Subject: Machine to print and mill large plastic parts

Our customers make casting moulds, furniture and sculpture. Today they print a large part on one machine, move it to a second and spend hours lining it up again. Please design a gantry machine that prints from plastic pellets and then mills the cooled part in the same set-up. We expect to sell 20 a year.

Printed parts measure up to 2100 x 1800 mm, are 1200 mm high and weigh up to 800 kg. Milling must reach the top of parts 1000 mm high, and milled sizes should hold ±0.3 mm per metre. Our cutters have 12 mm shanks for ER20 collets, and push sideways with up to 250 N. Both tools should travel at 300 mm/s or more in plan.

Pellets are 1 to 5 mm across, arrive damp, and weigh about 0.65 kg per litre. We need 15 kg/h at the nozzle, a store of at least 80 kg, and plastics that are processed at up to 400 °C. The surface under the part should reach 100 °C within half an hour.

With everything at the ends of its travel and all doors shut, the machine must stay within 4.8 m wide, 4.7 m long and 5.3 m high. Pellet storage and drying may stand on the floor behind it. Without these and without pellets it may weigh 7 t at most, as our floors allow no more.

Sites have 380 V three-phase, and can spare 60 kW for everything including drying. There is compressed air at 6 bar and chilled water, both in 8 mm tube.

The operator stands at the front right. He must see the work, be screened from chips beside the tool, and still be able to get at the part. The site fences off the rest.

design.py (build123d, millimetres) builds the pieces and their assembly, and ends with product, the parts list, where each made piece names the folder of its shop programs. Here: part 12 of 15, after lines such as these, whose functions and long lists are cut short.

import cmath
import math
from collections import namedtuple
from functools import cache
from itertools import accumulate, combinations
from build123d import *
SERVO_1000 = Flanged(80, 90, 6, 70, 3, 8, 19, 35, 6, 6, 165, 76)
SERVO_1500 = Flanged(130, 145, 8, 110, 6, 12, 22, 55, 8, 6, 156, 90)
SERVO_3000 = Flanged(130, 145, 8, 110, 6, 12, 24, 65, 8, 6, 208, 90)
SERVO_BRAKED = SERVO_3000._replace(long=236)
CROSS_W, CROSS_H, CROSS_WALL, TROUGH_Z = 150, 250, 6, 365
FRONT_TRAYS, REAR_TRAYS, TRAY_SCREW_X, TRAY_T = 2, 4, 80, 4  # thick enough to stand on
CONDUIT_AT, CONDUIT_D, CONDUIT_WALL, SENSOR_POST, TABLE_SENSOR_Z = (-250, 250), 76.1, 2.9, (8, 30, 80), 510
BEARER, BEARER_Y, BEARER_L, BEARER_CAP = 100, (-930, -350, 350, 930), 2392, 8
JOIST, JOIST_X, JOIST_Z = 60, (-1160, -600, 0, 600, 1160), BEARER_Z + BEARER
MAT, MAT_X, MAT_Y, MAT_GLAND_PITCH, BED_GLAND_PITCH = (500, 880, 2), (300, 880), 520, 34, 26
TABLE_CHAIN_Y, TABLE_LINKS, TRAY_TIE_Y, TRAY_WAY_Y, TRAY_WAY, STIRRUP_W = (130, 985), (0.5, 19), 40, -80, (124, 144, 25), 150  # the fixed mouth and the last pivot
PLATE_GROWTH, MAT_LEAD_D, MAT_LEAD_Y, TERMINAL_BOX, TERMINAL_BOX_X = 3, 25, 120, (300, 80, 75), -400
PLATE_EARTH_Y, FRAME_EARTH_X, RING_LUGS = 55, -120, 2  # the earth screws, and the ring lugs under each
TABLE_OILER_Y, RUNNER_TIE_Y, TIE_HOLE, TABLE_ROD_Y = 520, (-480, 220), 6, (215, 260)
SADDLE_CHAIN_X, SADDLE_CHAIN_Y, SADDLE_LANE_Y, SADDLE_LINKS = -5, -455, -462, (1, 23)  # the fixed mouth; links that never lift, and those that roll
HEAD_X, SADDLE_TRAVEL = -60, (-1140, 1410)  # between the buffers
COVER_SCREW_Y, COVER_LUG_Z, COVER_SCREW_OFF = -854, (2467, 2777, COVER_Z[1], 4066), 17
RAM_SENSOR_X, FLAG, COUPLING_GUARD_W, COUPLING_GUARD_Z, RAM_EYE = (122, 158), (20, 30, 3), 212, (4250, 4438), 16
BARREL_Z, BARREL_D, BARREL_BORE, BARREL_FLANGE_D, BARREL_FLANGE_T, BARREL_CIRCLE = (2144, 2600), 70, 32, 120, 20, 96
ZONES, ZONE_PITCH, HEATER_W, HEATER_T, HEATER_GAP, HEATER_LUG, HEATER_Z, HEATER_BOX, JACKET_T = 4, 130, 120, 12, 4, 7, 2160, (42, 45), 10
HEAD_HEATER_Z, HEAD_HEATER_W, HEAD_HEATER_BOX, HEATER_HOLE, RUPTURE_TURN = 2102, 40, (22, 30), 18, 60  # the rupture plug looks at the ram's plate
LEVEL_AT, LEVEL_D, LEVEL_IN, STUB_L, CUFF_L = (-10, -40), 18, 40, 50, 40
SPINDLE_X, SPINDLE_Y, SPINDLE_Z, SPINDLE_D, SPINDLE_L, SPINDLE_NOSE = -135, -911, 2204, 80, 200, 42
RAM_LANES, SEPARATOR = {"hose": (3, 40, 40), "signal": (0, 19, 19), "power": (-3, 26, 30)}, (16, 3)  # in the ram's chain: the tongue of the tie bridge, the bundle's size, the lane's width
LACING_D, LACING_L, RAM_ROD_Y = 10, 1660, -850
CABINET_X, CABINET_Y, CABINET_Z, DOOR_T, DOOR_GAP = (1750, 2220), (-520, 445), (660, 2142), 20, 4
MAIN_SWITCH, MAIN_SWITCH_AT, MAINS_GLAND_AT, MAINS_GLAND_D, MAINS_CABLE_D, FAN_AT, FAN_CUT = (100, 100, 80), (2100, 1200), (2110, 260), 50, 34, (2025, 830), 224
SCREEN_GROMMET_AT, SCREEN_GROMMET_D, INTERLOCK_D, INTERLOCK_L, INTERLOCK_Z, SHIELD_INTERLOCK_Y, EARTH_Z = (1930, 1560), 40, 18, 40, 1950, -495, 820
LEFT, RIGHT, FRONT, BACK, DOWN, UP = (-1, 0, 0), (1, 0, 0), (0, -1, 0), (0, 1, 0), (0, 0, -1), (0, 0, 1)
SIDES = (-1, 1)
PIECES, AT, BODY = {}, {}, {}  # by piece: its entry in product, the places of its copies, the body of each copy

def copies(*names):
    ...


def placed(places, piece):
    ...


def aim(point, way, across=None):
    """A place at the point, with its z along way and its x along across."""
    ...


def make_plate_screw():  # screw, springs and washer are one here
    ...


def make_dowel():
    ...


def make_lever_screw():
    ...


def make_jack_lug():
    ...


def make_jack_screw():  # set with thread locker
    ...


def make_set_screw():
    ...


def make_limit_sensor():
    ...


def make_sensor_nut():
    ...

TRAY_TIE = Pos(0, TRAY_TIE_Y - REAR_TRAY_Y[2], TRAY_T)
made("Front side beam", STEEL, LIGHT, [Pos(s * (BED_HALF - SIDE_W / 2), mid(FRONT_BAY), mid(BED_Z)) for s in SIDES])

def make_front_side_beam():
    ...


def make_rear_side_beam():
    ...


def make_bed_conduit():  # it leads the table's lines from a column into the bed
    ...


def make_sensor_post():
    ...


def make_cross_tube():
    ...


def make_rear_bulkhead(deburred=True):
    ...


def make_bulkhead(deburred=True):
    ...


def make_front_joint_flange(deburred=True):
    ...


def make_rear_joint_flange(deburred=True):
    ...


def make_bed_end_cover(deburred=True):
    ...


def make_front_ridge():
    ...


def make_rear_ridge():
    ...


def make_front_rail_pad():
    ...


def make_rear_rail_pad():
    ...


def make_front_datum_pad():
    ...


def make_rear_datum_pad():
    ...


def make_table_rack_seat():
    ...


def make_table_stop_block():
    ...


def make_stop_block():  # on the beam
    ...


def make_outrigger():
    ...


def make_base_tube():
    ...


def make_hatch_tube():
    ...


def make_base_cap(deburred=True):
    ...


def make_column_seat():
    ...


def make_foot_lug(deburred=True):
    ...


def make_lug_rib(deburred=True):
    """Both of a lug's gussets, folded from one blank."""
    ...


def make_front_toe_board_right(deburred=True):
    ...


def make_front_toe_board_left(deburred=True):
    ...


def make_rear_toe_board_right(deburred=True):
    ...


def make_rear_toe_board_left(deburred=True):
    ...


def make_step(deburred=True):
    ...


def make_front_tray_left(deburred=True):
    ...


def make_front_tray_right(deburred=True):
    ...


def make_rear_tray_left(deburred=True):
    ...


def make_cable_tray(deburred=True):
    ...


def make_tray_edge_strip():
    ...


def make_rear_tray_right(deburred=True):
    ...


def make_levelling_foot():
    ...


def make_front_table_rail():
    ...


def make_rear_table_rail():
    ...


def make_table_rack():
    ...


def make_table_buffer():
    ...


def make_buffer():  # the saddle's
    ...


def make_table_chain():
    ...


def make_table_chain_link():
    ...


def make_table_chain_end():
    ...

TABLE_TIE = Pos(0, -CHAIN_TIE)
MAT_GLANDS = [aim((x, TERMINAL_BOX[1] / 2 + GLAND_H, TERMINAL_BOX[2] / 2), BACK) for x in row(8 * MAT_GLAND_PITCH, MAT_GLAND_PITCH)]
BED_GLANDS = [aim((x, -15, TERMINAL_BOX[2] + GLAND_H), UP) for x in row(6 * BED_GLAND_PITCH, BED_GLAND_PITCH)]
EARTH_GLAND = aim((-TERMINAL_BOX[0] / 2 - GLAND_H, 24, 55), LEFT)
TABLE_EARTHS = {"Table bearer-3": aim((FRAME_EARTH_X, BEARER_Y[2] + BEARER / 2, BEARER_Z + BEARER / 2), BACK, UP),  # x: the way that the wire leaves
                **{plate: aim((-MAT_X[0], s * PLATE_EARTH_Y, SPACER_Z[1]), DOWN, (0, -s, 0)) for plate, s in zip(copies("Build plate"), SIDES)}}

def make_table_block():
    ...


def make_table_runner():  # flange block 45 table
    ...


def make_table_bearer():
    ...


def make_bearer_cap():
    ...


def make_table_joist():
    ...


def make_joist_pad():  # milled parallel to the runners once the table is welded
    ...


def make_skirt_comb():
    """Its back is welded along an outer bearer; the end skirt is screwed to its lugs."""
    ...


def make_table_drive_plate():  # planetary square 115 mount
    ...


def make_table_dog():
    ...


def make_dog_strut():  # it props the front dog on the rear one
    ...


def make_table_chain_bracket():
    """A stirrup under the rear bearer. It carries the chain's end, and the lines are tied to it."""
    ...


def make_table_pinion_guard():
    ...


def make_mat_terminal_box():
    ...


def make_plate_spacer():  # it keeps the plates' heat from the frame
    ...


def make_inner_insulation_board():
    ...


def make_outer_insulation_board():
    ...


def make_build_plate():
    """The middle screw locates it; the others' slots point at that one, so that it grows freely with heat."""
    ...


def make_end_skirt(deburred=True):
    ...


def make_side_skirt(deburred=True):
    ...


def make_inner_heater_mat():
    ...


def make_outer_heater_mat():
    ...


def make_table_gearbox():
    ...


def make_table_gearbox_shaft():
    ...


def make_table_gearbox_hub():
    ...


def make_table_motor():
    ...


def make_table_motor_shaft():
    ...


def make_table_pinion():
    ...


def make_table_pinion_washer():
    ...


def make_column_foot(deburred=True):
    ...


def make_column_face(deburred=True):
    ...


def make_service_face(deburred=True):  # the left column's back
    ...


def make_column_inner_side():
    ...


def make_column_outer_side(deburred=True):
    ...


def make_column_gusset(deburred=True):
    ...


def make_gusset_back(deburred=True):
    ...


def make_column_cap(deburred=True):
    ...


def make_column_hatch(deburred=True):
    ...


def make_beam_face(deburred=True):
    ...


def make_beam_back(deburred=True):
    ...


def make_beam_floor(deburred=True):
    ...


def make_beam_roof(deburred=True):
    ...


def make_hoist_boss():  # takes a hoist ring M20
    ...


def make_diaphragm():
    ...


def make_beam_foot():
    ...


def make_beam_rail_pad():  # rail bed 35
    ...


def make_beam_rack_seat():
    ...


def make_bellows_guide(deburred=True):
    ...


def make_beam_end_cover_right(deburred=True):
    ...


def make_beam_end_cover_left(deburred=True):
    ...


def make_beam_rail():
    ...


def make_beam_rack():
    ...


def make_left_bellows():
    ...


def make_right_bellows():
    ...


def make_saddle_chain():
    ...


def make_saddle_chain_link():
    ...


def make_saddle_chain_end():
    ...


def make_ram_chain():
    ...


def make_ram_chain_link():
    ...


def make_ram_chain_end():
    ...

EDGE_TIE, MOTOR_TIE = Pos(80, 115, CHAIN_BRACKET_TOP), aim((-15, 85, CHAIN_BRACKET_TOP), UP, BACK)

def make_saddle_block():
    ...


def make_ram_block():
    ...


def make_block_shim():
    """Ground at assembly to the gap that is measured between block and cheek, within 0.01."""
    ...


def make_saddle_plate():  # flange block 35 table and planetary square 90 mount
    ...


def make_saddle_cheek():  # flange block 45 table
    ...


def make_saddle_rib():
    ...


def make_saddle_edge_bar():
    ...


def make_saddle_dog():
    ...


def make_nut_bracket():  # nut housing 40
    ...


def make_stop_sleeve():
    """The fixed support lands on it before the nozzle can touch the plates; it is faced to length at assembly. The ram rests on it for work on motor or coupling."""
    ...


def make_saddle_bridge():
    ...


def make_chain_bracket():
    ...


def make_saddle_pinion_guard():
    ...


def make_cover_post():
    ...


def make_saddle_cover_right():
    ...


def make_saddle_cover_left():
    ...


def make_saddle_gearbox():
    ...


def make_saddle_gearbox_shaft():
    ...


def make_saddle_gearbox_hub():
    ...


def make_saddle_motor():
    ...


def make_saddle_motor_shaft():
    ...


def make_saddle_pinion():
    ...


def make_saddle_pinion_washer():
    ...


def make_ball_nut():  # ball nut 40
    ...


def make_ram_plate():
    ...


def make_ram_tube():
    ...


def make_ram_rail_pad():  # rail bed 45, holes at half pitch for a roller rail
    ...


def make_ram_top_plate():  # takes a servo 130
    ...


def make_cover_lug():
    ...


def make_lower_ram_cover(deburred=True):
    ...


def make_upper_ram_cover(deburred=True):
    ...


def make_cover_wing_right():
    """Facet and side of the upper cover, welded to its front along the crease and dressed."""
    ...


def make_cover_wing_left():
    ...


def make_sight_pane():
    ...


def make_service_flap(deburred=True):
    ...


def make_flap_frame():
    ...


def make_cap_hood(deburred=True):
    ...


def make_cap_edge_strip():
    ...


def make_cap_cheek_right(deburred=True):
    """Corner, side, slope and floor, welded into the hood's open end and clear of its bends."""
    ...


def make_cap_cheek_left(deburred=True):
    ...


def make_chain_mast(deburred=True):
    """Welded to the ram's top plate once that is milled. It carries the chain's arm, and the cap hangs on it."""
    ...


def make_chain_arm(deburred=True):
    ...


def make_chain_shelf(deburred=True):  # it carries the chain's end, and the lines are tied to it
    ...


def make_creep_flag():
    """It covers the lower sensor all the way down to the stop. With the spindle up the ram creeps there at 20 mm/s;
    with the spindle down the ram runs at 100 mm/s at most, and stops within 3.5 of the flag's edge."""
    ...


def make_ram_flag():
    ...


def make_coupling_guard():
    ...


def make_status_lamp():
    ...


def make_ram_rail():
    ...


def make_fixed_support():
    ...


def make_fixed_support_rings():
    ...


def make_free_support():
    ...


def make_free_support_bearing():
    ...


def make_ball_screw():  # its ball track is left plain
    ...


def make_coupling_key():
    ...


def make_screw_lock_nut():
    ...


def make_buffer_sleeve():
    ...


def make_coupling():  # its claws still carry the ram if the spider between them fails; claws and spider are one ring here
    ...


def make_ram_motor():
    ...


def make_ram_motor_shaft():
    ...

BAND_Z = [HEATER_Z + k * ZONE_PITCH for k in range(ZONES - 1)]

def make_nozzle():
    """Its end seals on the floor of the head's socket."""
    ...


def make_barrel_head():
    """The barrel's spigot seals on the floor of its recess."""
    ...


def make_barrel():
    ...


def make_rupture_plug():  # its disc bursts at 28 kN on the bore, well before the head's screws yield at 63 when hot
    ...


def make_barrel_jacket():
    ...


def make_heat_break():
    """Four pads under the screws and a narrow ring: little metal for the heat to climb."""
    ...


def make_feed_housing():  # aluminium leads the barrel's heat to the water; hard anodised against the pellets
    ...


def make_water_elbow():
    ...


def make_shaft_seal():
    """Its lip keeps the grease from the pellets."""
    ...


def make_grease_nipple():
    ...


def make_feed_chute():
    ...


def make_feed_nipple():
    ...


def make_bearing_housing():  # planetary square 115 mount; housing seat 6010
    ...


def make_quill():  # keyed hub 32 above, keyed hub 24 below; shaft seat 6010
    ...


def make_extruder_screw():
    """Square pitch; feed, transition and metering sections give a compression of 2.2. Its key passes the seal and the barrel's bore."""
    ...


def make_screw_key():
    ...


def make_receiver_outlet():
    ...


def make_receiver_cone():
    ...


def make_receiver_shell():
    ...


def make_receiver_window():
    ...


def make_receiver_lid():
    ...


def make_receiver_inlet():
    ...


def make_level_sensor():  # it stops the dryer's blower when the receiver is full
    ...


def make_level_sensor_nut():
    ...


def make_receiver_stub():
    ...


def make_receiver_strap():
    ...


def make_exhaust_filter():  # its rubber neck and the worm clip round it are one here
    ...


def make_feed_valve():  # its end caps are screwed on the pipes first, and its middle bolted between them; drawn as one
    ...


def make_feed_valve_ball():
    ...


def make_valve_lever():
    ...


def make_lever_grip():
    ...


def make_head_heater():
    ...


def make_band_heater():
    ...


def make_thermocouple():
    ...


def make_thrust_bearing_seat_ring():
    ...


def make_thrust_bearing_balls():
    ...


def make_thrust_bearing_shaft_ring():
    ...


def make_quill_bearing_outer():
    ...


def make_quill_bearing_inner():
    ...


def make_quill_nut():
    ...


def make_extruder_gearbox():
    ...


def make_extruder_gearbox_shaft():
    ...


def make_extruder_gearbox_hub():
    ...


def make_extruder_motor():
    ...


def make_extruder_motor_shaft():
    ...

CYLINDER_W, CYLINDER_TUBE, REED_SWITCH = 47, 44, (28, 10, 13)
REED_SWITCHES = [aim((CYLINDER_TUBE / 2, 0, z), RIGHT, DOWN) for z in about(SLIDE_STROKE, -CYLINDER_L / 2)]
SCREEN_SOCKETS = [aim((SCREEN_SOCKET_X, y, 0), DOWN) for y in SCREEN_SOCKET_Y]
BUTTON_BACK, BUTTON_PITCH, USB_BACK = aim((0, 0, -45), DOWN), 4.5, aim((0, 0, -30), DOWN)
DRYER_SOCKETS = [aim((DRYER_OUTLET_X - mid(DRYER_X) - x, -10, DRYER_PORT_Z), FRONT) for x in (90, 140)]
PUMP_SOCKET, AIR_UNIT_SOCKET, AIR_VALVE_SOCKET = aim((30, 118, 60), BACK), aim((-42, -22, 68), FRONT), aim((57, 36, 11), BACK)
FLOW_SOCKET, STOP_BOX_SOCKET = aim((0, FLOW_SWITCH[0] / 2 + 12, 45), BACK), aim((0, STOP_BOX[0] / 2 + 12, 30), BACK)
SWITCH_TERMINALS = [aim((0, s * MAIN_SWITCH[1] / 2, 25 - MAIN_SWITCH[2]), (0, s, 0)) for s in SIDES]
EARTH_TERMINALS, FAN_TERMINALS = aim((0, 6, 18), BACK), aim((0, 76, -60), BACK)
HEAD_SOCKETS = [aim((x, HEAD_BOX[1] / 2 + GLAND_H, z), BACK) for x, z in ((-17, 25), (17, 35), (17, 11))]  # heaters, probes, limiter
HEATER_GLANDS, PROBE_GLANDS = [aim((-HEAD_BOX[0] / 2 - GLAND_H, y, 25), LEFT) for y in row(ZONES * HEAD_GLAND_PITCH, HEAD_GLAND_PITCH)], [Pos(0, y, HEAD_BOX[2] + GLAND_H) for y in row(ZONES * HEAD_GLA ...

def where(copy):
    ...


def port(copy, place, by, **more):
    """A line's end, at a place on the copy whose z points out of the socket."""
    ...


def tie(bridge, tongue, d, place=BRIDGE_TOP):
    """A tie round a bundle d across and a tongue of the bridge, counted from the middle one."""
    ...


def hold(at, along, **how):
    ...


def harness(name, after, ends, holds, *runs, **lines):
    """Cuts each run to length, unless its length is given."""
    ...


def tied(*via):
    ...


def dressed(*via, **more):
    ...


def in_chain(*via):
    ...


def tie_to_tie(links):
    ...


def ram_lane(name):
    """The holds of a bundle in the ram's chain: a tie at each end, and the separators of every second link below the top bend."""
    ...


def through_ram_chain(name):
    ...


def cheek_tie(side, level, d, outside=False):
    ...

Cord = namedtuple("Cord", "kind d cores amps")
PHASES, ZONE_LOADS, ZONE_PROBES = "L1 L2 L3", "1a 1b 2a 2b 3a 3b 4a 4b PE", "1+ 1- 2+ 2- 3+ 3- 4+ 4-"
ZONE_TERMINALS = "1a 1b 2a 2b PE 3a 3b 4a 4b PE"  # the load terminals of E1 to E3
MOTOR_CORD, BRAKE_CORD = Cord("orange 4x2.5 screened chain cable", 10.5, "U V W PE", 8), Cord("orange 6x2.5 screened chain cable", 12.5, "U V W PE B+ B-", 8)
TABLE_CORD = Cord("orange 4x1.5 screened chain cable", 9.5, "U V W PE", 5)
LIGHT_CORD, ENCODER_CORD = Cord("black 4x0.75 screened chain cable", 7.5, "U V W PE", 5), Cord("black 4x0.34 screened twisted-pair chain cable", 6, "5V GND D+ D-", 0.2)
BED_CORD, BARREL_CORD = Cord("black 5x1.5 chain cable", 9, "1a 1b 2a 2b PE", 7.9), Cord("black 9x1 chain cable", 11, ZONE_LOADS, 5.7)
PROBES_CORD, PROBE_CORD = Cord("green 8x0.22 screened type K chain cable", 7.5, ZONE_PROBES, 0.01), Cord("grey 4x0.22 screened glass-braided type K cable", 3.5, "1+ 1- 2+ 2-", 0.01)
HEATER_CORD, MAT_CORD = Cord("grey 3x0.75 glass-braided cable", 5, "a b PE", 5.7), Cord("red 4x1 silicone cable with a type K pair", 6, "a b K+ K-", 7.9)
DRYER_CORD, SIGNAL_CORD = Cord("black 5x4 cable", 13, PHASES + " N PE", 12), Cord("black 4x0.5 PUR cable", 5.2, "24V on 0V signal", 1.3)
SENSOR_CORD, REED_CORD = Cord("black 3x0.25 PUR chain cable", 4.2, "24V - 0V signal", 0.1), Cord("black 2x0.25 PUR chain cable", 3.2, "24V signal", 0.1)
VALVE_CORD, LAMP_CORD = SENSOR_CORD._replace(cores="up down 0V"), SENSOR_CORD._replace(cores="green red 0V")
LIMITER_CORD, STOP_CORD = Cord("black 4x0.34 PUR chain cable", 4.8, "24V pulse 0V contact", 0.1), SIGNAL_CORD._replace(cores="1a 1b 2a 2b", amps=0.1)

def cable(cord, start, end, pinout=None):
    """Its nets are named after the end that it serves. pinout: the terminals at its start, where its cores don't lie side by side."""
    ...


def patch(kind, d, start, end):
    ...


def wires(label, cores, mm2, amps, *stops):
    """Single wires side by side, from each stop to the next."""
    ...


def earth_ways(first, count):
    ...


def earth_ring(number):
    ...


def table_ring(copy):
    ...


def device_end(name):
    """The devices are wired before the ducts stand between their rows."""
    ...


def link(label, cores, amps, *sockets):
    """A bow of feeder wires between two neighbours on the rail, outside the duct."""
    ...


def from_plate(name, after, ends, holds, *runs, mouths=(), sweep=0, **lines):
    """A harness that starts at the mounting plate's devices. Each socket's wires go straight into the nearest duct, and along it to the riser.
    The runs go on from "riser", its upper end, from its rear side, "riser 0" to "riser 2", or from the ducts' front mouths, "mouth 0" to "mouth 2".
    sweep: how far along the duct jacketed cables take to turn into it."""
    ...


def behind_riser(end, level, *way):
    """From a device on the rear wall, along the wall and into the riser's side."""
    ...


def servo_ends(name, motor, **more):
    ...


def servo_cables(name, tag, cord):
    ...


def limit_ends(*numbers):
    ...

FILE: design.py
def rod_tie(side, lug, d, above=60, behind=1):
    """On the ram's left or right lacing rod, above one of its four cover lugs: power behind the rod, signals before it."""
    x, y, z = AT["Lacing rod"][side > 0].position
    return hold((x - side * max(d - LACING_D, 0) / 2, y + behind * (LACING_D + d) / 2, COVER_LUG_Z[lug - 1] + above), UP, tie=copies("Lacing rod")[side > 0], after="Lacing rod-2")


def own_lead(name, after, cord, start, end, *way, **holds):
    return harness(name, after, {"box": end, name: start}, holds, [name, *way, "box"], cables=[cable(cord, "box", name)])


def mat_lead(copy, gland):
    """Down through the insulation, along a lacing rod, and over the bearer into the box."""
    (x, y, z), (to_x, to_y, to_z) = where(copy).position, (AT["Mat terminal box"][0] * gland).position
    y, side, lane = math.copysign(MAT_LEAD_Y, y), math.copysign(1, to_x - x), TABLE_ROD_Y[y > 0] + SIDES[copy.startswith("Inner")] * (LACING_D + MAT_CORD.d) / 2
    start = {"on": copy, "by": "lead", "at": [x, y, z - MAT[2] / 2], "out": list(DOWN)}
    places = [x + side * along for along in range(130, int(abs(to_x - x)) - 100, 300)]
    ties = {f"tie {k}": hold((at, lane, JOIST_Z - LACING_D / 2), RIGHT, tie=f"Lacing rod-{3 + (y > 0)}", after="@table frame") for k, at in enumerate(places, 1)}
    return own_lead(f"Lead of {copy.lower()}", "@heated plate 2", MAT_CORD, start, port("Mat terminal box-1", gland, "lead"),
                    (x + side * 10, y + 40, JOIST_Z + 15), *ties, (to_x, BEARER_Y[2] - BEARER / 2, JOIST_Z + 12), (to_x, to_y - 35, to_z + 35), **ties)


BUTTONS = {"stop": "Stop button body-1", "reset": "White button-1", "power": "White button-2", "start": "Black button-1", "pause": "Black button-2", "abort": "Black button-3", "key": "Key switch-1"}
BUS_ORDER = ["A1", "A2", "E1", "E2", "E3", "T1", "T2", "T3", "T4", "T5"]
SIGNAL_TIES = (("left", -1, ((4, 10.5, -110), (3, 10.5, 110), (2, 5.5, 480))), ("right", 1, ((4, 12, -110), (3, 11, -100), (2, 11, 540), (2, 11, 160))))  # lug, bundle, height over the lug
BED_LINES = ("front probes", "front left mats", "front right mats", "rear left mats", "rear right mats", "rear probes")
MATS = sorted(copies("Inner heater mat", "Outer heater mat"), key=lambda copy: -where(copy).position.X)
WIRING = [
    harness("Mains", "Gland nut-1",
            {"supply": {"by": "open", "at": [*MAINS_GLAND_AT, CABINET_Z[0] - 60], "out": list(UP)}, "strip": hold((*MAINS_GLAND_AT, CABINET_Z[0] + 100), UP, by="strip"),
             "Q1": port("Main switch-1", SWITCH_TERMINALS[0], "ferrule", pitch=MAIN_SWITCH[0] / 4), "earth": earth_ways(11, 1)},
            {"gland": hold((*MAINS_GLAND_AT, CABINET_Z[0] - 15), UP, by="Mains gland-1")},
            ["supply", "gland", "strip"], tied("strip", "Q1"), ["strip", (2050, 270, 880), (1850, 215, 825), "earth"],
            cables=[cable(Cord("black 5x35 cable", MAINS_CABLE_D, PHASES + " N PE", 72), "supply", "strip")],
            wires=[*wires("strip", PHASES + " N", 35, 72, "strip", "Q1"), *wires("", "PE", 35, 0, "strip.5", "earth")]),
    harness("Feeder", "Gland nut-1", {"Q1": port("Main switch-1", SWITCH_TERMINALS[1], "ferrule", pitch=MAIN_SWITCH[0] / 4), "F1 in": device_end("F1 in")}, {},
            dressed("Q1", 785, (2100, 390, 1340), (2005, 390, 1340), (2005, 390, 1150), (1910, 97, 1150), (1804, 97, 1150), "F1 in", cover="ties"),
            wires=wires("Q1", PHASES + " N", 35, 72, "Q1", "F1 in")),
    link("F1", PHASES + " N", 72, "F1 out", "X1 in"), link("F1", PHASES, 60, "X1 on", "K1 out"), link("K1", PHASES, 60, "K1 in", "K2 in"), link("K2", PHASES, 60, "K2 out", "X2 on"),
    harness("Cabinet earth", "Door pivot-2", {"earth": earth_ways(0, 1), "wall": earth_ring(1), "door": earth_ring(2)}, {},
            ["earth", (1830, -50, 825), (1900, -420, 830), (2085, -500, 900), "wall", 420, (2170, -440, 960), "door"], wires=wires("", "PE", 6, 0, "earth", "wall", "door")),
    from_plate("Cabinet", "@screen",
               {"fan": port("Cabinet fan-1", FAN_TERMINALS, "ferrule", pitch=6), "earth": earth_ways(1, 7), "stick": port("USB socket-1", USB_BACK, "USB-A"),
                **{name: port(copy, BUTTON_BACK, "ferrule", pitch=BUTTON_PITCH) for name, copy in BUTTONS.items()},
                **{f"{name} switch": port(copy, aim((0, 0, -INTERLOCK_L), DOWN), "lead", pitch=2.5) for name, copy in zip(("shield", "door"), copies("Interlock"))},
                **{name: port("Screen-1", socket, by) for name, socket, by in zip(("screen", "video", "touch"), SCREEN_SOCKETS, ("barrel 2", "HDMI", "USB-B"))}},
               {"panel 1": hold((1900, -425, 1250), RIGHT), "panel 2": hold((2000, -425, 1250), RIGHT), "grommet": hold((SCREEN_GROMMET_AT[0], CABINET_Y[0], SCREEN_GROMMET_AT[1]), FRONT),
                "hinge": tie("wall", 0, 4.5)},
               behind_riser("fan", 2, (FAN_AT[0], 385, 970), (1915, 412, 970)), behind_riser("door switch", 0, (2050, 423, INTERLOCK_Z)),
               tied("mouth 0", (1820, -495, 1720), (1835, -495, 1900), "shield switch"),
               {"via": ["mouth 1", (1825, -462, 1230), "panel 1", "panel 2"], "cover": "spiral"}, ["panel 1", "key"], ["panel 1", "start"], *[tied("panel 2", name) for name in ("pause", "abort", "reset", "stop", "power")],
               ["mouth 0", "grommet"], *[["grommet", name] for name in ("screen", "video", "touch")], ["mouth 0", (1900, -480, 1610), (2050, -495, 1610), "hinge", 340, (2080, -460, 1400), "stick"],
               mouths=(0, 1),
               cables=[*[patch("green Cat5e cable", 5, f"{a} bus out", f"{b} bus in") for a, b in zip(BUS_ORDER, BUS_ORDER[1:])],
                       patch("HDMI cable", 5.5, "A1 video", "video"), patch("USB cable", 4.5, "A1 touch", "touch"), patch("USB cable", 4.5, "A1 stick", "stick")],
               wires=[*wires("F1", "L3 N", 6, 2, "X1 2.3", "F2 in"), *wires("F2", "L N", 1.5, 2, "F2 out", "G1 in", "fan"),
                      *wires("F1", PHASES + " N", 6, 12, "X1 3", "F3 in"), *wires("F3", PHASES + " N", 4, 12, "F3 out", "X3 in"),
                      *wires("K2", PHASES, 6, 17, "X2 1", "F4 in"), *wires("F4", PHASES, 6, 17, "F4 out", "Z1 in"),
                      *wires("Z1", PHASES, 6, 17, "Z1 out", "X4 in"), *[wire for k in range(1, 6) for wire in wires("Z1", PHASES + " PE", 4, 6, f"X4 {k}", f"T{k} mains")],
                      *wires("K2", PHASES, 10, 21, "X2 2", "F5 in"), *wires("F5", PHASES, 10, 21, "F5 out", "E1 mains"),
                      *wires("K2", PHASES, 10, 21, "X2 3", "F6 in"), *wires("F6", PHASES, 10, 21, "F6 out", "E2 mains"),
                      *wires("K2", PHASES, 6, 10, "X2 4", "F7 in"), *wires("", "N", 6, 5, "X1 1.4", "F7 in.4"), *wires("F7", PHASES + " N", 2.5, 10, "F7 out", "E3 mains"),
                      *[wire for k, stop in enumerate(("Z1 in.4", "X4 in.4", "E1 mains.5", "E2 mains.5", "E3 mains.5", "X3 in.5", "G1 in.3"), 1)
                        for wire in wires("", "PE", 6 if k < 5 else 2.5, 0, f"earth.{k}", stop)],
                      *wires("G1", "24V 0V", 1.5, 8, "G1 out", "F8 in"), *wires("A1", "24V 0V", 0.75, 1, "F8 1", "A1 supply"), *wires("screen", "24V 0V", 0.75, 1.3, "F8 2", "screen"),
                      *wires("A2", "24V 0V", 0.75, 2, "F8 3", "A2 supply"), *wires("drives", "24V 0V", 0.75, 3, "F8 5", *[f"T{k} safe" for k in range(1, 6)]),
                      *wires("K0", "24V 0V", 0.75, 1.5, "F8 4", "E1 supply", "E2 supply", "E3 supply", "K0 supply"),
                      *wires("", "0V", 0.75, 1, "K0 supply.2", "K1 coil.2", "K2 coil.2"),
                      *[wire for k in (1, 2) for wire in (
                          *wires(f"K{k}", "coil", 0.75, 0.5, f"K0 outputs.{k}", f"K{k} coil"),
                          *wires(f"torque {k}", "on", 0.75, 0.1, f"K0 outputs.{2 + k}", *[f"T{n} safe.{2 + k}" for n in range(1, 6)]),
                          *wires(f"loop {k}", "a", 0.5, 0.1, f"K0 loops.{2 * k - 1}", f"stop.{2 * k - 1}"), *wires(f"loop {k}", "b", 0.5, 0.1, f"stop.{2 * k}", f"door switch.{2 * k - 1}"))],
                      *wires("shield", "1a 1b 2a 2b", 0.5, 0.1, "K0 shield", "shield switch"), *wires("valve", "supply", 0.75, 0.2, "K0 outputs.5", "A2 supply.3"),
                      *wires("quick", "stop", 0.5, 0.1, "K0 outputs.6", *[f"T{k} safe.5" for k in range(5, 0, -1)], "A2 supply.4"),
                      *wires("loop 1", "d", 0.5, 0.1, "door switch.2", "E3 supply.3"), *wires("loop 1", "e", 0.5, 0.1, "E3 supply.4", "E2 supply.3"),
                      *wires("loop 1", "f", 0.5, 0.1, "E2 supply.4", "E1 supply.3"), *wires("loop 1", "g", 0.5, 0.1, "E1 supply.4", "K0 loops.2"),
                      *wires("loop 2", "d", 0.5, 0.1, "door switch.4", "K0 loops.4"),
                      *wires("reset", "a", 0.5, 0.1, "K0 loops.5", "K1 coil.3"), *wires("reset", "b", 0.5, 0.1, "K1 coil.4", "K2 coil.3"),
                      *wires("reset", "c", 0.5, 0.1, "K2 coil.4", "reset"), *wires("reset", "d", 0.5, 0.1, "reset.2", "K0 loops.6"),
                      *wires("panel", "24V", 0.5, 0.1, "A2 panel", "key", "start", "pause", "abort", "power"), *wires("", "0V", 0.5, 0.1, "A2 panel.2", "reset.4", "power.4"),
                      *[wire for k, stop in enumerate(("key.2", "start.2", "pause.2", "abort.2", "power.2", "power.3", "reset.3"), 3) for wire in wires("panel", str(k), 0.5, 0.1, f"A2 panel.{k}", stop)]]),
    from_plate("Gantry", "@mounting plate",

               {**servo_ends("Saddle", SERVO_1000), **servo_ends("Ram", SERVO_BRAKED), **servo_ends("Extruder", SERVO_3000, exit=[0, -0.5, 0.866]), **limit_ends(3, 4, 5, 6),
                "spindle": port("Spindle-1", Pos(0, 0, SPINDLE_L + 25), "M17 4", exit=[-0.6, -0.8, 0]), "lamp": port("Status lamp-1", aim((0, 0, -10), DOWN), "M8 3"),
                **{name: port("Head box-1", socket, by) for name, socket, by in zip(("barrel", "probes", "limiter"), HEAD_SOCKETS, ("M23 9", "M17 8", "M12 4"))},
                "level": port("Level sensor-1", aim((0, 0, -LEVEL_IN - 40), DOWN), "M12 4"), "valve": port("Air valve-1", AIR_VALVE_SOCKET, "M8 3"),
                **{f"reed {k}": port("Air cylinder-1", switch * aim((REED_SWITCH[0] / 2, 0, REED_SWITCH[2] - 5), RIGHT), "M8 3", keyed="label") for k, switch in enumerate(REED_SWITCHES, 1)},
                "pump": port("Oil pump-1", PUMP_SOCKET, "M12 4"), "pressure": port("Air unit-1", AIR_UNIT_SOCKET, "M12 4", keyed="label"),
                "water": port("Flow switch-1", FLOW_SOCKET, "M12 4", keyed="label"), "rear stop": port("Rear stop box-1", STOP_BOX_SOCKET, "M12 4", keyed="yellow B-coded plug"),
                "dryer": port("Dryer-1", DRYER_SOCKETS[0], "M23 5"), "blower": port("Dryer-1", DRYER_SOCKETS[1], "M12 4"), "earth": earth_ways(9, 1), "frame": earth_ring(3)},
               {"duct": tie("duct", -3, 46), "beam 5": tie("beam 5", 0, 38), "beam 4": tie("beam 4", 0, 37), "beam 3": tie("beam 3", 0, 34), "beam 2": tie("beam 2", 0, 21), "beam 1": tie("beam 1", 0, 21),
                "column 2": tie("left column 2", 0, 20), "column 1": tie("left column 1", 0, 17),
                "saddle roof": tie("saddle chain", 1, 14), "saddle": tie("bracket", 1, 14), "edge": tie("Chain bracket-1", 0.2, 7, EDGE_TIE),
                "bracket": tie("Chain bracket-1", 0, 13.5, MOTOR_TIE), "cheek": cheek_tie(-1, 2, 13.5, True),
                **ram_lane("power"), "cap": hold((-240, -800, 4545), FRONT),
                "left": tie("ram 1", -4, 16), "left 4": rod_tie(-1, 4, 16, -60), "left 3": rod_tie(-1, 3, 16), "by cylinder": rod_tie(-1, 2, 7.5, 400), "left 2": rod_tie(-1, 2, 7.5), "left 1": rod_tie(-1, 1, 7.5),
                "right": tie("ram 1", 4, 11), "right 4": rod_tie(1, 4, 11, -60), "right 3": rod_tie(1, 3, 11), "by receiver": rod_tie(1, 2, 11, 500), "right 2": rod_tie(1, 2, 11),
                **{f"signal beam {k}": tie(f"beam {k}", -2, RAM_LANES["signal"][1]) for k in (3, 4, 5)}, "fork": hold((1720, -275, 2385), LEFT),
                **ram_lane("signal"), "signal cap": hold((-305, -800, 4585), FRONT),
                **{f"signal {name} {k}": rod_tie(side, lug, d, above, -1) for name, side, ties in SIGNAL_TIES for k, (lug, d, above) in enumerate(ties, 1)}},
               tied("riser", (1815, 335, 2010), "duct", (1805, 60, 2150), (1810, -60, 2330), (1795, -210, 2380), "fork", "beam 5", "beam 4", "beam 3", "beam 2", "beam 1", (-1530, -310, 2240), "column 2"),
               ["beam 5", (1440, -330, 2480), (1385, -370, 2640), "limit 4"], ["beam 5", (1390, -260, 2410), (1330, -190, 2390), "frame"], ["beam 1", (-1170, -330, 2480), (-1215, -370, 2640), "limit 3"],
               ["column 2", (-1495, -115, 1790), (-1495, -56, 1742), (-1560, 10, 1760), "pump"], ["column 2", (-1505, -105, 1790), (-1504, -56, 1748), (-1545, 10, 1780), "pressure"],
               ["column 2", (-1480, -105, 1785), (-1475, -56, 1748), (-1465, 15, 1800), (-1425, 10, 1865), "water"], ["column 2", (-1485, -120, 1780), (-1483, -56, 1741), (-1450, 5, 1715), (-1410, -10, 1610), "rear stop"],
               tied("column 2", (-1470, -150, 1740), "column 1"),
               *[["column 1", (x, -170, 400), (x, 250, 10), (x, 1100, 10), end] for x, end in ((-1520, "dryer"), (-1570, "blower"))],
               tied("beam 4", (350, -380, 2550), (250, -435, 2840), "saddle roof"), in_chain("saddle roof", tie_to_tie(SADDLE_LINKS), "saddle"),
               ["saddle", (-5, -470, 3105), "edge"], *[["edge", (40, -590, 3095), (HEAD_X + x, -555, 3055), f"limit {k}"] for k, x in enumerate(RAM_SENSOR_X, 5)],
               tied("saddle", (5, -509, 3112), "bracket", (-230, -590, 3092), (-340, -645, 3020), "cheek"),
               ["cheek", (-372, -685, 2860), (-392, -750, 2760), "saddle motor"], ["cheek", (-372, -690, 2860), (-392, -775, 2770), "saddle encoder"],
               tied("beam 3", (-330, -325, 2520), (-380, -330, 2830), "power foot"), through_ram_chain("power"), tied("power shelf", (-280, -430, 4614), (-250, -640, 4560), "cap"),
               ["cap", (-200, -960, 4570), (-90, -985, 4580), "ram motor"],
               tied("cap", (-232, -880, 4460), "left", "left 4", "left 3"), ["cap", (-200, -930, 4500), (-80, -880, 4400), "right", "right 4", "right 3", "by receiver", "right 2", "barrel"],
               ["left 3", "by cylinder", "left 2", "left 1"], ["left 1", 510, (-246, -890, 2330), (-245, -958, 2400), "spindle"], ["left 3", (-215, -950, 3350), "extruder motor"],
               tied("fork", "signal beam 5", "signal beam 4", "signal beam 3", (-330, -274, 2520), (-380, -272, 2830), "signal foot"), through_ram_chain("signal"),
               tied("signal shelf", (-300, -325, 4622), (-322, -480, 4620), (-312, -640, 4595), "signal cap"),
               ["signal cap", (-230, -940, 4635), (-90, -950, 4650), "ram encoder"], ["signal cap", (-220, -960, 4620), (-100, -985, 4643), "lamp"],
               tied("signal cap", (-270, -915, 4540), (-235, -915, 4400), "signal left 1", "signal left 2"), ["signal left 2", "valve"], ["signal left 2", (-190, -945, 3400), "extruder encoder"],
               ["signal left 2", "signal left 3"], ["signal left 3", "reed 1"], ["signal left 3", (-215, -915, 2985), (-210, -922, 2870), "reed 2"],
               tied("signal cap", (-240, -975, 4530), (-40, -940, 4400), (100, -880, 4230), "signal right 1"), ["signal right 1", (60, -920, 3800), "level"],
               tied(*[f"signal right {k}" for k in range(1, 5)]), ["signal right 4", "probes"], ["signal right 4", "limiter"],
               sweep=65, wires=wires("", "PE", 16, 0, "earth", "frame"),
               cables=[*servo_cables("saddle", "T2", LIGHT_CORD), *servo_cables("ram", "T3", BRAKE_CORD), *servo_cables("extruder", "T4", MOTOR_CORD), cable(LIGHT_CORD, "T5 motor", "spindle"),
                       cable(BARREL_CORD, "E3 loads", "barrel", ZONE_TERMINALS), cable(PROBES_CORD, "E3 probes", "probes"), cable(DRYER_CORD, "X3 out", "dryer"),
                       *[cable(SENSOR_CORD, f"A2 limits.{3 * k + 1}", f"limit {k + 3}") for k in range(4)], cable(SENSOR_CORD, "A2 head", "level"),
                       cable(REED_CORD, "A2 head.4", "reed 1"), cable(REED_CORD, "A2 head.6", "reed 2"), cable(VALVE_CORD, "A2 head.8", "valve"), cable(LAMP_CORD, "A2 head.11", "lamp"),
                       cable(LIMITER_CORD, "K0 limiter", "limiter"), cable(STOP_CORD, "K0 rear stop", "rear stop"), cable(SENSOR_CORD, "A2 services.12", "water"),
                       cable(SIGNAL_CORD, "A2 services", "pump"), cable(SIGNAL_CORD, "A2 services.5", "blower"), cable(SENSOR_CORD, "A2 services.9", "pressure")]),
    from_plate("Table", "@mounting plate",
               {**servo_ends("Table", SERVO_1500), **limit_ends(1, 2),
                **{name: port("Mat terminal box-1", gland, "lead") for name, gland in zip(BED_LINES, BED_GLANDS)}},
               {"duct": tie("duct", 0, 36), "column 2": tie("right column 2", 0, 31), "column 1": tie("right column 1", 0, 31), "ridge": tie("ridge", 0, 31),
                "tray": tie("Cable tray-1", 0, 30, TRAY_TIE), "table": tie("Table chain bracket-1", 0, 30, TABLE_TIE), "joist": tie("joist", 1, 16),
                **{f"trough {k}": hold((-250, y, TROUGH_Z + TRAY_T + 2.2), BACK, by="glue", on=tray) for k, (y, tray) in enumerate(((-400, "Rear tray left-2"), (-1100, "Rear tray left-1"),
                                                                                                                               (250, "Cable tray-1"), (780, "Rear tray left-3")))}},  # adhesive clips
               tied("riser", (1865, 335, 2020), "duct", (1865, 60, 2160), (1860, -60, 2400), (1750, -260, 2440), (1520, -300, 2260), "column 2", "column 1", (1470, -200, 500), (1200, *CONDUIT_AT),
                    (700, *CONDUIT_AT), "ridge", (-330, -230, 335), (-400, -110, 360), "tray"), in_chain("tray", tie_to_tie(TABLE_LINKS), "table"),
               *[["table", name] for name in BED_LINES], ["table", (-300, 600, 560), "joist"],
               ["joist", (200, 520, 580), "table motor"], ["joist", (250, 520, 590), "table encoder"],
               ["ridge", (-300, -160, 345), (-360, -90, 365), (-310, -80, 385), "trough 0", "trough 1", (-250, -1250, 450), "limit 1"],
               ["ridge", (-310, -170, 345), (-355, -50, 368), "trough 2", "trough 3", (-250, 955, 450), "limit 2"],
               sweep=65,
               cables=[*servo_cables("table", "T1", TABLE_CORD), cable(SENSOR_CORD, "A2 table", "limit 1"), cable(SENSOR_CORD, "A2 table.4", "limit 2"),
                       cable(BED_CORD, "E1 loads", "front left mats"), cable(BED_CORD, "E1 loads.6", "front right mats"), cable(PROBES_CORD, "E1 probes", "front probes"),
                       cable(BED_CORD, "E2 loads", "rear left mats"), cable(BED_CORD, "E2 loads.6", "rear right mats"), cable(PROBES_CORD, "E2 probes", "rear probes")]),
    *[mat_lead(copy, gland) for copy, gland in zip(MATS, MAT_GLANDS)],
    harness("Table earth", "@heated plate 2", {"box": port("Mat terminal box-1", EARTH_GLAND, "lead"), **dict(zip(("frame", "front", "rear"), map(table_ring, TABLE_EARTHS)))},
            {"rod": hold((FRAME_EARTH_X - 70, TABLE_ROD_Y[0], JOIST_Z + 2.2), LEFT, tie="Lacing rod-3", after="@table frame"), "fork": hold((-MAT_X[0], 0, JOIST_Z + JOIST - 5), UP)},
            ["box", (FRAME_EARTH_X - 40, 440, JOIST_Z + 20), "frame"],
            ["frame", (FRAME_EARTH_X, 380, JOIST_Z + 22), (FRAME_EARTH_X - 10, TABLE_ROD_Y[1], JOIST_Z + 12), "rod", (-255, 165, JOIST_Z + 5), (-285, 40, JOIST_Z + 10), "fork"],
            ["fork", "front"], ["fork", "rear"], wires=wires("", "PE", 4, 0, "box", "frame", "rear", "front")),
    *[own_lead(f"Lead of {copy.lower()}", "Dryer-1", HEATER_CORD, port(copy, aim((-BARREL_D / 2 - HEATER_T - 12, box[0] / 2, wide / 2), BACK), "lead"), port("Head box-1", gland, "lead"))
      for copy, gland, (box, wide) in zip(copies("Head heater", "Band heater"), HEATER_GLANDS, [(HEAD_HEATER_BOX, HEAD_HEATER_W)] + [(HEATER_BOX, HEATER_W)] * len(BAND_Z))],
    *[own_lead(f"Lead of {copy.lower()}", "Dryer-1", PROBE_CORD, port(copy, Pos(0, 0, 45), "lead"), port("Head box-1", gland, "lead")) for copy, gland in zip(copies("Thermocouple"), PROBE_GLANDS)],
]

if __name__ == "__main__":
    assembly = Compound(children=[
        *placed(AT["Front side beam"], make_front_side_beam()),  # Front side beam
        *placed(AT["Rear side beam"], make_rear_side_beam()),  # Rear side beam
        *placed(AT["Cross tube"], make_cross_tube()),  # Cross tube
        AT["Bulkhead"][0] * make_bulkhead(),  # Bulkhead-1
        AT["Rear bulkhead"][0] * make_rear_bulkhead(),  # Rear bulkhead-1
        AT["Front joint flange"][0] * make_front_joint_flange(),  # Front joint flange-1
        AT["Rear joint flange"][0] * make_rear_joint_flange(),  # Rear joint flange-1
        AT["Front ridge"][0] * make_front_ridge(),  # Front ridge-1
        AT["Rear ridge"][0] * make_rear_ridge(),  # Rear ridge-1
        AT["Front rail pad"][0] * make_front_rail_pad(),  # Front rail pad-1
        AT["Front datum pad"][0] * make_front_datum_pad(),  # Front datum pad-1
        AT["Rear rail pad"][0] * make_rear_rail_pad(),  # Rear rail pad-1
        AT["Rear datum pad"][0] * make_rear_datum_pad(),  # Rear datum pad-1
        *placed(AT["Bed conduit"], make_bed_conduit()),  # Bed conduit
        *placed(AT["Sensor post"], make_sensor_post()),  # Sensor post
        AT["Table rack seat"][0] * make_table_rack_seat(),  # Table rack seat-1
        *placed(AT["Table stop block"], make_table_stop_block()),  # Table stop block
        *placed(AT["Stop block"], make_stop_block()),  # Stop block
        *placed(AT["Outrigger"], make_outrigger()),  # Outrigger
        AT["Base tube"][0] * make_base_tube(),  # Base tube-1
        AT["Hatch tube"][0] * make_hatch_tube(),  # Hatch tube-1
        *placed(AT["Base cap"], make_base_cap()),  # Base cap
        *placed(AT["Column seat"], make_column_seat()),  # Column seat
        *placed(AT["Foot lug"], make_foot_lug()),  # Foot lug
        *placed(AT["Lug rib"], make_lug_rib()),  # Lug rib
        AT["Front toe board right"][0] * make_front_toe_board_right(),  # Front toe board right-1
        AT["Front toe board left"][0] * make_front_toe_board_left(),  # Front toe board left-1
        AT["Rear toe board right"][0] * make_rear_toe_board_right(),  # Rear toe board right-1
        AT["Rear toe board left"][0] * make_rear_toe_board_left(),  # Rear toe board left-1
        AT["Step"][0] * make_step(),  # Step-1
        *placed(AT["Front tray left"], make_front_tray_left()),  # Front tray left
        *placed(AT["Front tray right"], make_front_tray_right()),  # Front tray right
        *placed(AT["Rear tray left"], make_rear_tray_left()),  # Rear tray left
        AT["Cable tray"][0] * make_cable_tray(),  # Cable tray-1
        *placed(AT["Rear tray right"], make_rear_tray_right()),  # Rear tray right
        AT["Bed end cover"][0] * make_bed_end_cover(),  # Bed end cover-1
        AT["Tray edge strip"][0] * make_tray_edge_strip(),  # Tray edge strip-1
        *placed(AT["Levelling foot"], make_levelling_foot()),  # Levelling foot
        *placed(AT["Front table rail"], make_front_table_rail()),  # Front table rail
        *placed(AT["Rear table rail"], make_rear_table_rail()),  # Rear table rail
        AT["Table rack"][0] * make_table_rack(),  # Table rack-1
        *placed(AT["Table buffer"], make_table_buffer()),  # Table buffer
        *placed(AT["Buffer"], make_buffer()),  # Buffer
        AT["Table chain"][0] * make_table_chain(),  # Table chain-1
        *placed(AT["Table chain link"], make_table_chain_link()),  # Table chain link
        AT["Table chain end"][0] * make_table_chain_end(),  # Table chain end-1
        *placed(AT["Dowel"], make_dowel()),  # Dowel
        *placed(AT["Limit sensor"], make_limit_sensor()),  # Limit sensor
        *placed(AT["Sensor nut"], make_sensor_nut()),  # Sensor nut
        *placed(AT["Table block"], make_table_block()),  # Table block
        *placed(AT["Table runner"], make_table_runner()),  # Table runner
        *placed(AT["Table bearer"], make_table_bearer()),  # Table bearer
        *placed(AT["Bearer cap"], make_bearer_cap()),  # Bearer cap
        *placed(AT["Table joist"], make_table_joist()),  # Table joist
        *placed(AT["Joist pad"], make_joist_pad()),  # Joist pad
        *placed(AT["Skirt comb"], make_skirt_comb()),  # Skirt comb
        AT["Table drive plate"][0] * make_table_drive_plate(),  # Table drive plate-1
        *placed(AT["Jack lug"], make_jack_lug()),  # Jack lug
        *placed(AT["Jack screw"], make_jack_screw()),  # Jack screw
        *placed(AT["Table dog"], make_table_dog()),  # Table dog
        AT["Dog strut"][0] * make_dog_strut(),  # Dog strut-1
        AT["Table chain bracket"][0] * make_table_chain_bracket(),  # Table chain bracket-1
        AT["Table pinion guard"][0] * make_table_pinion_guard(),  # Table pinion guard-1
        *placed(AT["Plate spacer"], make_plate_spacer()),  # Plate spacer
        *placed(AT["Inner insulation board"], make_inner_insulation_board()),  # Inner insulation board
        *placed(AT["Outer insulation board"], make_outer_insulation_board()),  # Outer insulation board
        *placed(AT["Build plate"], make_build_plate()),  # Build plate
        *placed(AT["End skirt"], make_end_skirt()),  # End skirt
        *placed(AT["Side skirt"], make_side_skirt()),  # Side skirt
        *placed(AT["Inner heater mat"], make_inner_heater_mat()),  # Inner heater mat
        *placed(AT["Outer heater mat"], make_outer_heater_mat()),  # Outer heater mat
        AT["Table gearbox"][0] * make_table_gearbox(),  # Table gearbox-1
        AT["Table gearbox shaft"][0] * make_table_gearbox_shaft(),  # Table gearbox shaft-1
        AT["Table gearbox hub"][0] * make_table_gearbox_hub(),  # Table gearbox hub-1
        AT["Table motor"][0] * make_table_motor(),  # Table motor-1
        AT["Table motor shaft"][0] * make_table_motor_shaft(),  # Table motor shaft-1
        AT["Table pinion"][0] * make_table_pinion(),  # Table pinion-1
        *placed(AT["Set screw"], make_set_screw()),  # Set screw
        AT["Table pinion washer"][0] * make_table_pinion_washer(),  # Table pinion washer-1
        AT["Mat terminal box"][0] * make_mat_terminal_box(),  # Mat terminal box-1
        *placed(AT["Plate screw"], make_plate_screw()),  # Plate screw
        *placed(AT["Column foot"], make_column_foot()),  # Column foot
        *placed(AT["Column face"], make_column_face()),  # Column face
        AT["Service face"][0] * make_service_face(),  # Service face-1
        *placed(AT["Column inner side"], make_column_inner_side()),  # Column inner side
        *placed(AT["Column outer side"], make_column_outer_side()),  # Column outer side
        *placed(AT["Column gusset"], make_column_gusset()),  # Column gusset
        *placed(AT["Gusset back"], make_gusset_back()),  # Gusset back
        *placed(AT["Column cap"], make_column_cap()),  # Column cap
        *placed(AT["Column hatch"], make_column_hatch()),  # Column hatch
        AT["Beam face"][0] * make_beam_face(),  # Beam face-1
        AT["Beam back"][0] * make_beam_back(),  # Beam back-1
        AT["Beam floor"][0] * make_beam_floor(),  # Beam floor-1
        AT["Beam roof"][0] * make_beam_roof(),  # Beam roof-1
        *placed(AT["Hoist boss"], make_hoist_boss()),  # Hoist boss
        *placed(AT["Diaphragm"], make_diaphragm()),  # Diaphragm
        *placed(AT["Beam foot"], make_beam_foot()),  # Beam foot
        *placed(AT["Beam rail pad"], make_beam_rail_pad()),  # Beam rail pad
        AT["Beam rack seat"][0] * make_beam_rack_seat(),  # Beam rack seat-1
        *placed(AT["Bellows guide"], make_bellows_guide()),  # Bellows guide
        AT["Beam end cover right"][0] * make_beam_end_cover_right(),  # Beam end cover right-1
        AT["Beam end cover left"][0] * make_beam_end_cover_left(),  # Beam end cover left-1
        *placed(AT["Beam rail"], make_beam_rail()),  # Beam rail
        AT["Beam rack"][0] * make_beam_rack(),  # Beam rack-1
        AT["Left bellows"][0] * make_left_bellows(),  # Left bellows-1
        AT["Right bellows"][0] * make_right_bellows(),  # Right bellows-1
        AT["Saddle chain"][0] * make_saddle_chain(),  # Saddle chain-1
        *placed(AT["Saddle chain link"], make_saddle_chain_link()),  # Saddle chain link
        AT["Saddle chain end"][0] * make_saddle_chain_end(),  # Saddle chain end-1
        AT["Ram chain"][0] * make_ram_chain(),  # Ram chain-1
        *placed(AT["Ram chain link"], make_ram_chain_link()),  # Ram chain link
        AT["Ram chain end"][0] * make_ram_chain_end(),  # Ram chain end-1
        *placed(AT["Saddle block"], make_saddle_block()),  # Saddle block
        *placed(AT["Ram block"], make_ram_block()),  # Ram block
        *placed(AT["Block shim"], make_block_shim()),  # Block shim
        AT["Saddle plate"][0] * make_saddle_plate(),  # Saddle plate-1
        *placed(AT["Saddle cheek"], make_saddle_cheek()),  # Saddle cheek
        *placed(AT["Saddle rib"], make_saddle_rib()),  # Saddle rib
        *placed(AT["Saddle edge bar"], make_saddle_edge_bar()),  # Saddle edge bar
        AT["Saddle dog"][0] * make_saddle_dog(),  # Saddle dog-1
        AT["Nut bracket"][0] * make_nut_bracket(),  # Nut bracket-1
        AT["Saddle bridge"][0] * make_saddle_bridge(),  # Saddle bridge-1
        AT["Saddle pinion guard"][0] * make_saddle_pinion_guard(),  # Saddle pinion guard-1
        AT["Chain bracket"][0] * make_chain_bracket(),  # Chain bracket-1
        *placed(AT["Cover post"], make_cover_post()),  # Cover post
        AT["Saddle cover right"][0] * make_saddle_cover_right(),  # Saddle cover right-1
        AT["Saddle cover left"][0] * make_saddle_cover_left(),  # Saddle cover left-1
        AT["Saddle gearbox"][0] * make_saddle_gearbox(),  # Saddle gearbox-1
        AT["Saddle gearbox shaft"][0] * make_saddle_gearbox_shaft(),  # Saddle gearbox shaft-1
        AT["Saddle gearbox hub"][0] * make_saddle_gearbox_hub(),  # Saddle gearbox hub-1
        AT["Saddle motor"][0] * make_saddle_motor(),  # Saddle motor-1
        AT["Saddle motor shaft"][0] * make_saddle_motor_shaft(),  # Saddle motor shaft-1
        AT["Saddle pinion"][0] * make_saddle_pinion(),  # Saddle pinion-1
        AT["Saddle pinion washer"][0] * make_saddle_pinion_washer(),  # Saddle pinion washer-1
        AT["Ball nut"][0] * make_ball_nut(),  # Ball nut-1
        AT["Stop sleeve"][0] * make_stop_sleeve(),  # Stop sleeve-1
        AT["Ram plate"][0] * make_ram_plate(),  # Ram plate-1
        *placed(AT["Ram tube"], make_ram_tube()),  # Ram tube
        *placed(AT["Ram rail pad"], make_ram_rail_pad()),  # Ram rail pad
        AT["Ram top plate"][0] * make_ram_top_plate(),  # Ram top plate-1
        *placed(AT["Cover lug"], make_cover_lug()),  # Cover lug
        AT["Lower ram cover"][0] * make_lower_ram_cover(),  # Lower ram cover-1
        AT["Upper ram cover"][0] * make_upper_ram_cover(),  # Upper ram cover-1
        AT["Cover wing right"][0] * make_cover_wing_right(),  # Cover wing right-1
        AT["Cover wing left"][0] * make_cover_wing_left(),  # Cover wing left-1
        AT["Sight pane"][0] * make_sight_pane(),  # Sight pane-1
        AT["Service flap"][0] * make_service_flap(),  # Service flap-1
        AT["Flap frame"][0] * make_flap_frame(),  # Flap frame-1
        AT["Cap hood"][0] * make_cap_hood(),  # Cap hood-1
        AT["Cap cheek right"][0] * make_cap_cheek_right(),  # Cap cheek right-1
        AT["Cap cheek left"][0] * make_cap_cheek_left(),  # Cap cheek left-1
        AT["Chain mast"][0] * make_chain_mast(),  # Chain mast-1
        AT["Chain arm"][0] * make_chain_arm(),  # Chain arm-1
        AT["Chain shelf"][0] * make_chain_shelf(),  # Chain shelf-1
        AT["Creep flag"][0] * make_creep_flag(),  # Creep flag-1
        AT["Ram flag"][0] * make_ram_flag(),  # Ram flag-1
        AT["Coupling guard"][0] * make_coupling_guard(),  # Coupling guard-1
        AT["Status lamp"][0] * make_status_lamp(),  # Status lamp-1
        AT["Cap edge strip"][0] * make_cap_edge_strip(),  # Cap edge strip-1
        *placed(AT["Ram rail"], make_ram_rail()),  # Ram rail
        AT["Fixed support"][0] * make_fixed_support(),  # Fixed support-1
        AT["Fixed support rings"][0] * make_fixed_support_rings(),  # Fixed support rings-1
        AT["Free support"][0] * make_free_support(),  # Free support-1
        AT["Free support bearing"][0] * make_free_support_bearing(),  # Free support bearing-1
        AT["Ball screw"][0] * make_ball_screw(),  # Ball screw-1
        AT["Screw lock nut"][0] * make_screw_lock_nut(),  # Screw lock nut-1
        AT["Buffer sleeve"][0] * make_buffer_sleeve(),  # Buffer sleeve-1
        AT["Coupling key"][0] * make_coupling_key(),  # Coupling key-1
        AT["Coupling"][0] * make_coupling(),  # Coupling-1
        AT["Ram motor"][0] * make_ram_motor(),  # Ram motor-1
        AT["Ram motor shaft"][0] * make_ram_motor_shaft(),  # Ram motor shaft-1
        AT["Nozzle"][0] * make_nozzle(),  # Nozzle-1
        AT["Barrel head"][0] * make_barrel_head(),  # Barrel head-1
        AT["Barrel"][0] * make_barrel(),  # Barrel-1
        AT["Heat break"][0] * make_heat_break(),  # Heat break-1
        AT["Feed housing"][0] * make_feed_housing(),  # Feed housing-1
        AT["Feed chute"][0] * make_feed_chute(),  # Feed chute-1
        AT["Feed nipple"][0] * make_feed_nipple(),  # Feed nipple-1
        AT["Bearing housing"][0] * make_bearing_housing(),  # Bearing housing-1
        AT["Quill"][0] * make_quill(),  # Quill-1
        AT["Extruder screw"][0] * make_extruder_screw(),  # Extruder screw-1
        AT["Receiver outlet"][0] * make_receiver_outlet(),  # Receiver outlet-1
        AT["Receiver cone"][0] * make_receiver_cone(),  # Receiver cone-1
        AT["Receiver shell"][0] * make_receiver_shell(),  # Receiver shell-1
        AT["Receiver lid"][0] * make_receiver_lid(),  # Receiver lid-1
        AT["Receiver inlet"][0] * make_receiver_inlet(),  # Receiver inlet-1
        AT["Receiver stub"][0] * make_receiver_stub(),  # Receiver stub-1
        AT["Receiver window"][0] * make_receiver_window(),  # Receiver window-1
        AT["Receiver strap"][0] * make_receiver_strap(),  # Receiver strap-1
        AT["Valve lever"][0] * make_valve_lever(),  # Valve lever-1
        AT["Lever grip"][0] * make_lever_grip(),  # Lever grip-1
        AT["Feed valve"][0] * make_feed_valve(),  # Feed valve-1
        AT["Feed valve ball"][0] * make_feed_valve_ball(),  # Feed valve ball-1
        *placed(AT["Lever screw"], make_lever_screw()),  # Lever screw
        AT["Exhaust filter"][0] * make_exhaust_filter(),  # Exhaust filter-1
        AT["Level sensor"][0] * make_level_sensor(),  # Level sensor-1
        AT["Level sensor nut"][0] * make_level_sensor_nut(),  # Level sensor nut-1
        *placed(AT["Water elbow"], make_water_elbow()),  # Water elbow
        AT["Shaft seal"][0] * make_shaft_seal(),  # Shaft seal-1
        AT["Grease nipple"][0] * make_grease_nipple(),  # Grease nipple-1
        AT["Barrel jacket"][0] * make_barrel_jacket(),  # Barrel jacket-1
        AT["Head heater"][0] * make_head_heater(),  # Head heater-1
        *placed(AT["Band heater"], make_band_heater()),  # Band heater
        *placed(AT["Thermocouple"], make_thermocouple()),  # Thermocouple
        AT["Rupture plug"][0] * make_rupture_plug(),  # Rupture plug-1
        AT["Thrust bearing seat ring"][0] * make_thrust_bearing_seat_ring(),  # Thrust bearing seat ring-1
        AT["Thrust bearing balls"][0] * make_thrust_bearing_balls(),  # Thrust bearing balls-1
        AT["Thrust bearing shaft ring"][0] * make_thrust_bearing_shaft_ring(),  # Thrust bearing shaft ring-1
        AT["Quill bearing outer"][0] * make_quill_bearing_outer(),  # Quill bearing outer-1
        AT["Quill bearing inner"][0] * make_quill_bearing_inner(),  # Quill bearing inner-1
        AT["Quill nut"][0] * make_quill_nut(),  # Quill nut-1
        AT["Screw key"][0] * make_screw_key(),  # Screw key-1
        AT["Extruder gearbox"][0] * make_extruder_gearbox(),  # Extruder gearbox-1
        AT["Extruder gearbox shaft"][0] * make_extruder_gearbox_shaft(),  # Extruder gearbox shaft-1
        AT["Extruder gearbox hub"][0] * make_extruder_gearbox_hub(),  # Extruder gearbox hub-1
        AT["Extruder motor"][0] * make_extruder_motor(),  # Extruder motor-1
        AT["Extruder motor shaft"][0] * make_extruder_motor_shaft(),  # Extruder motor shaft-1
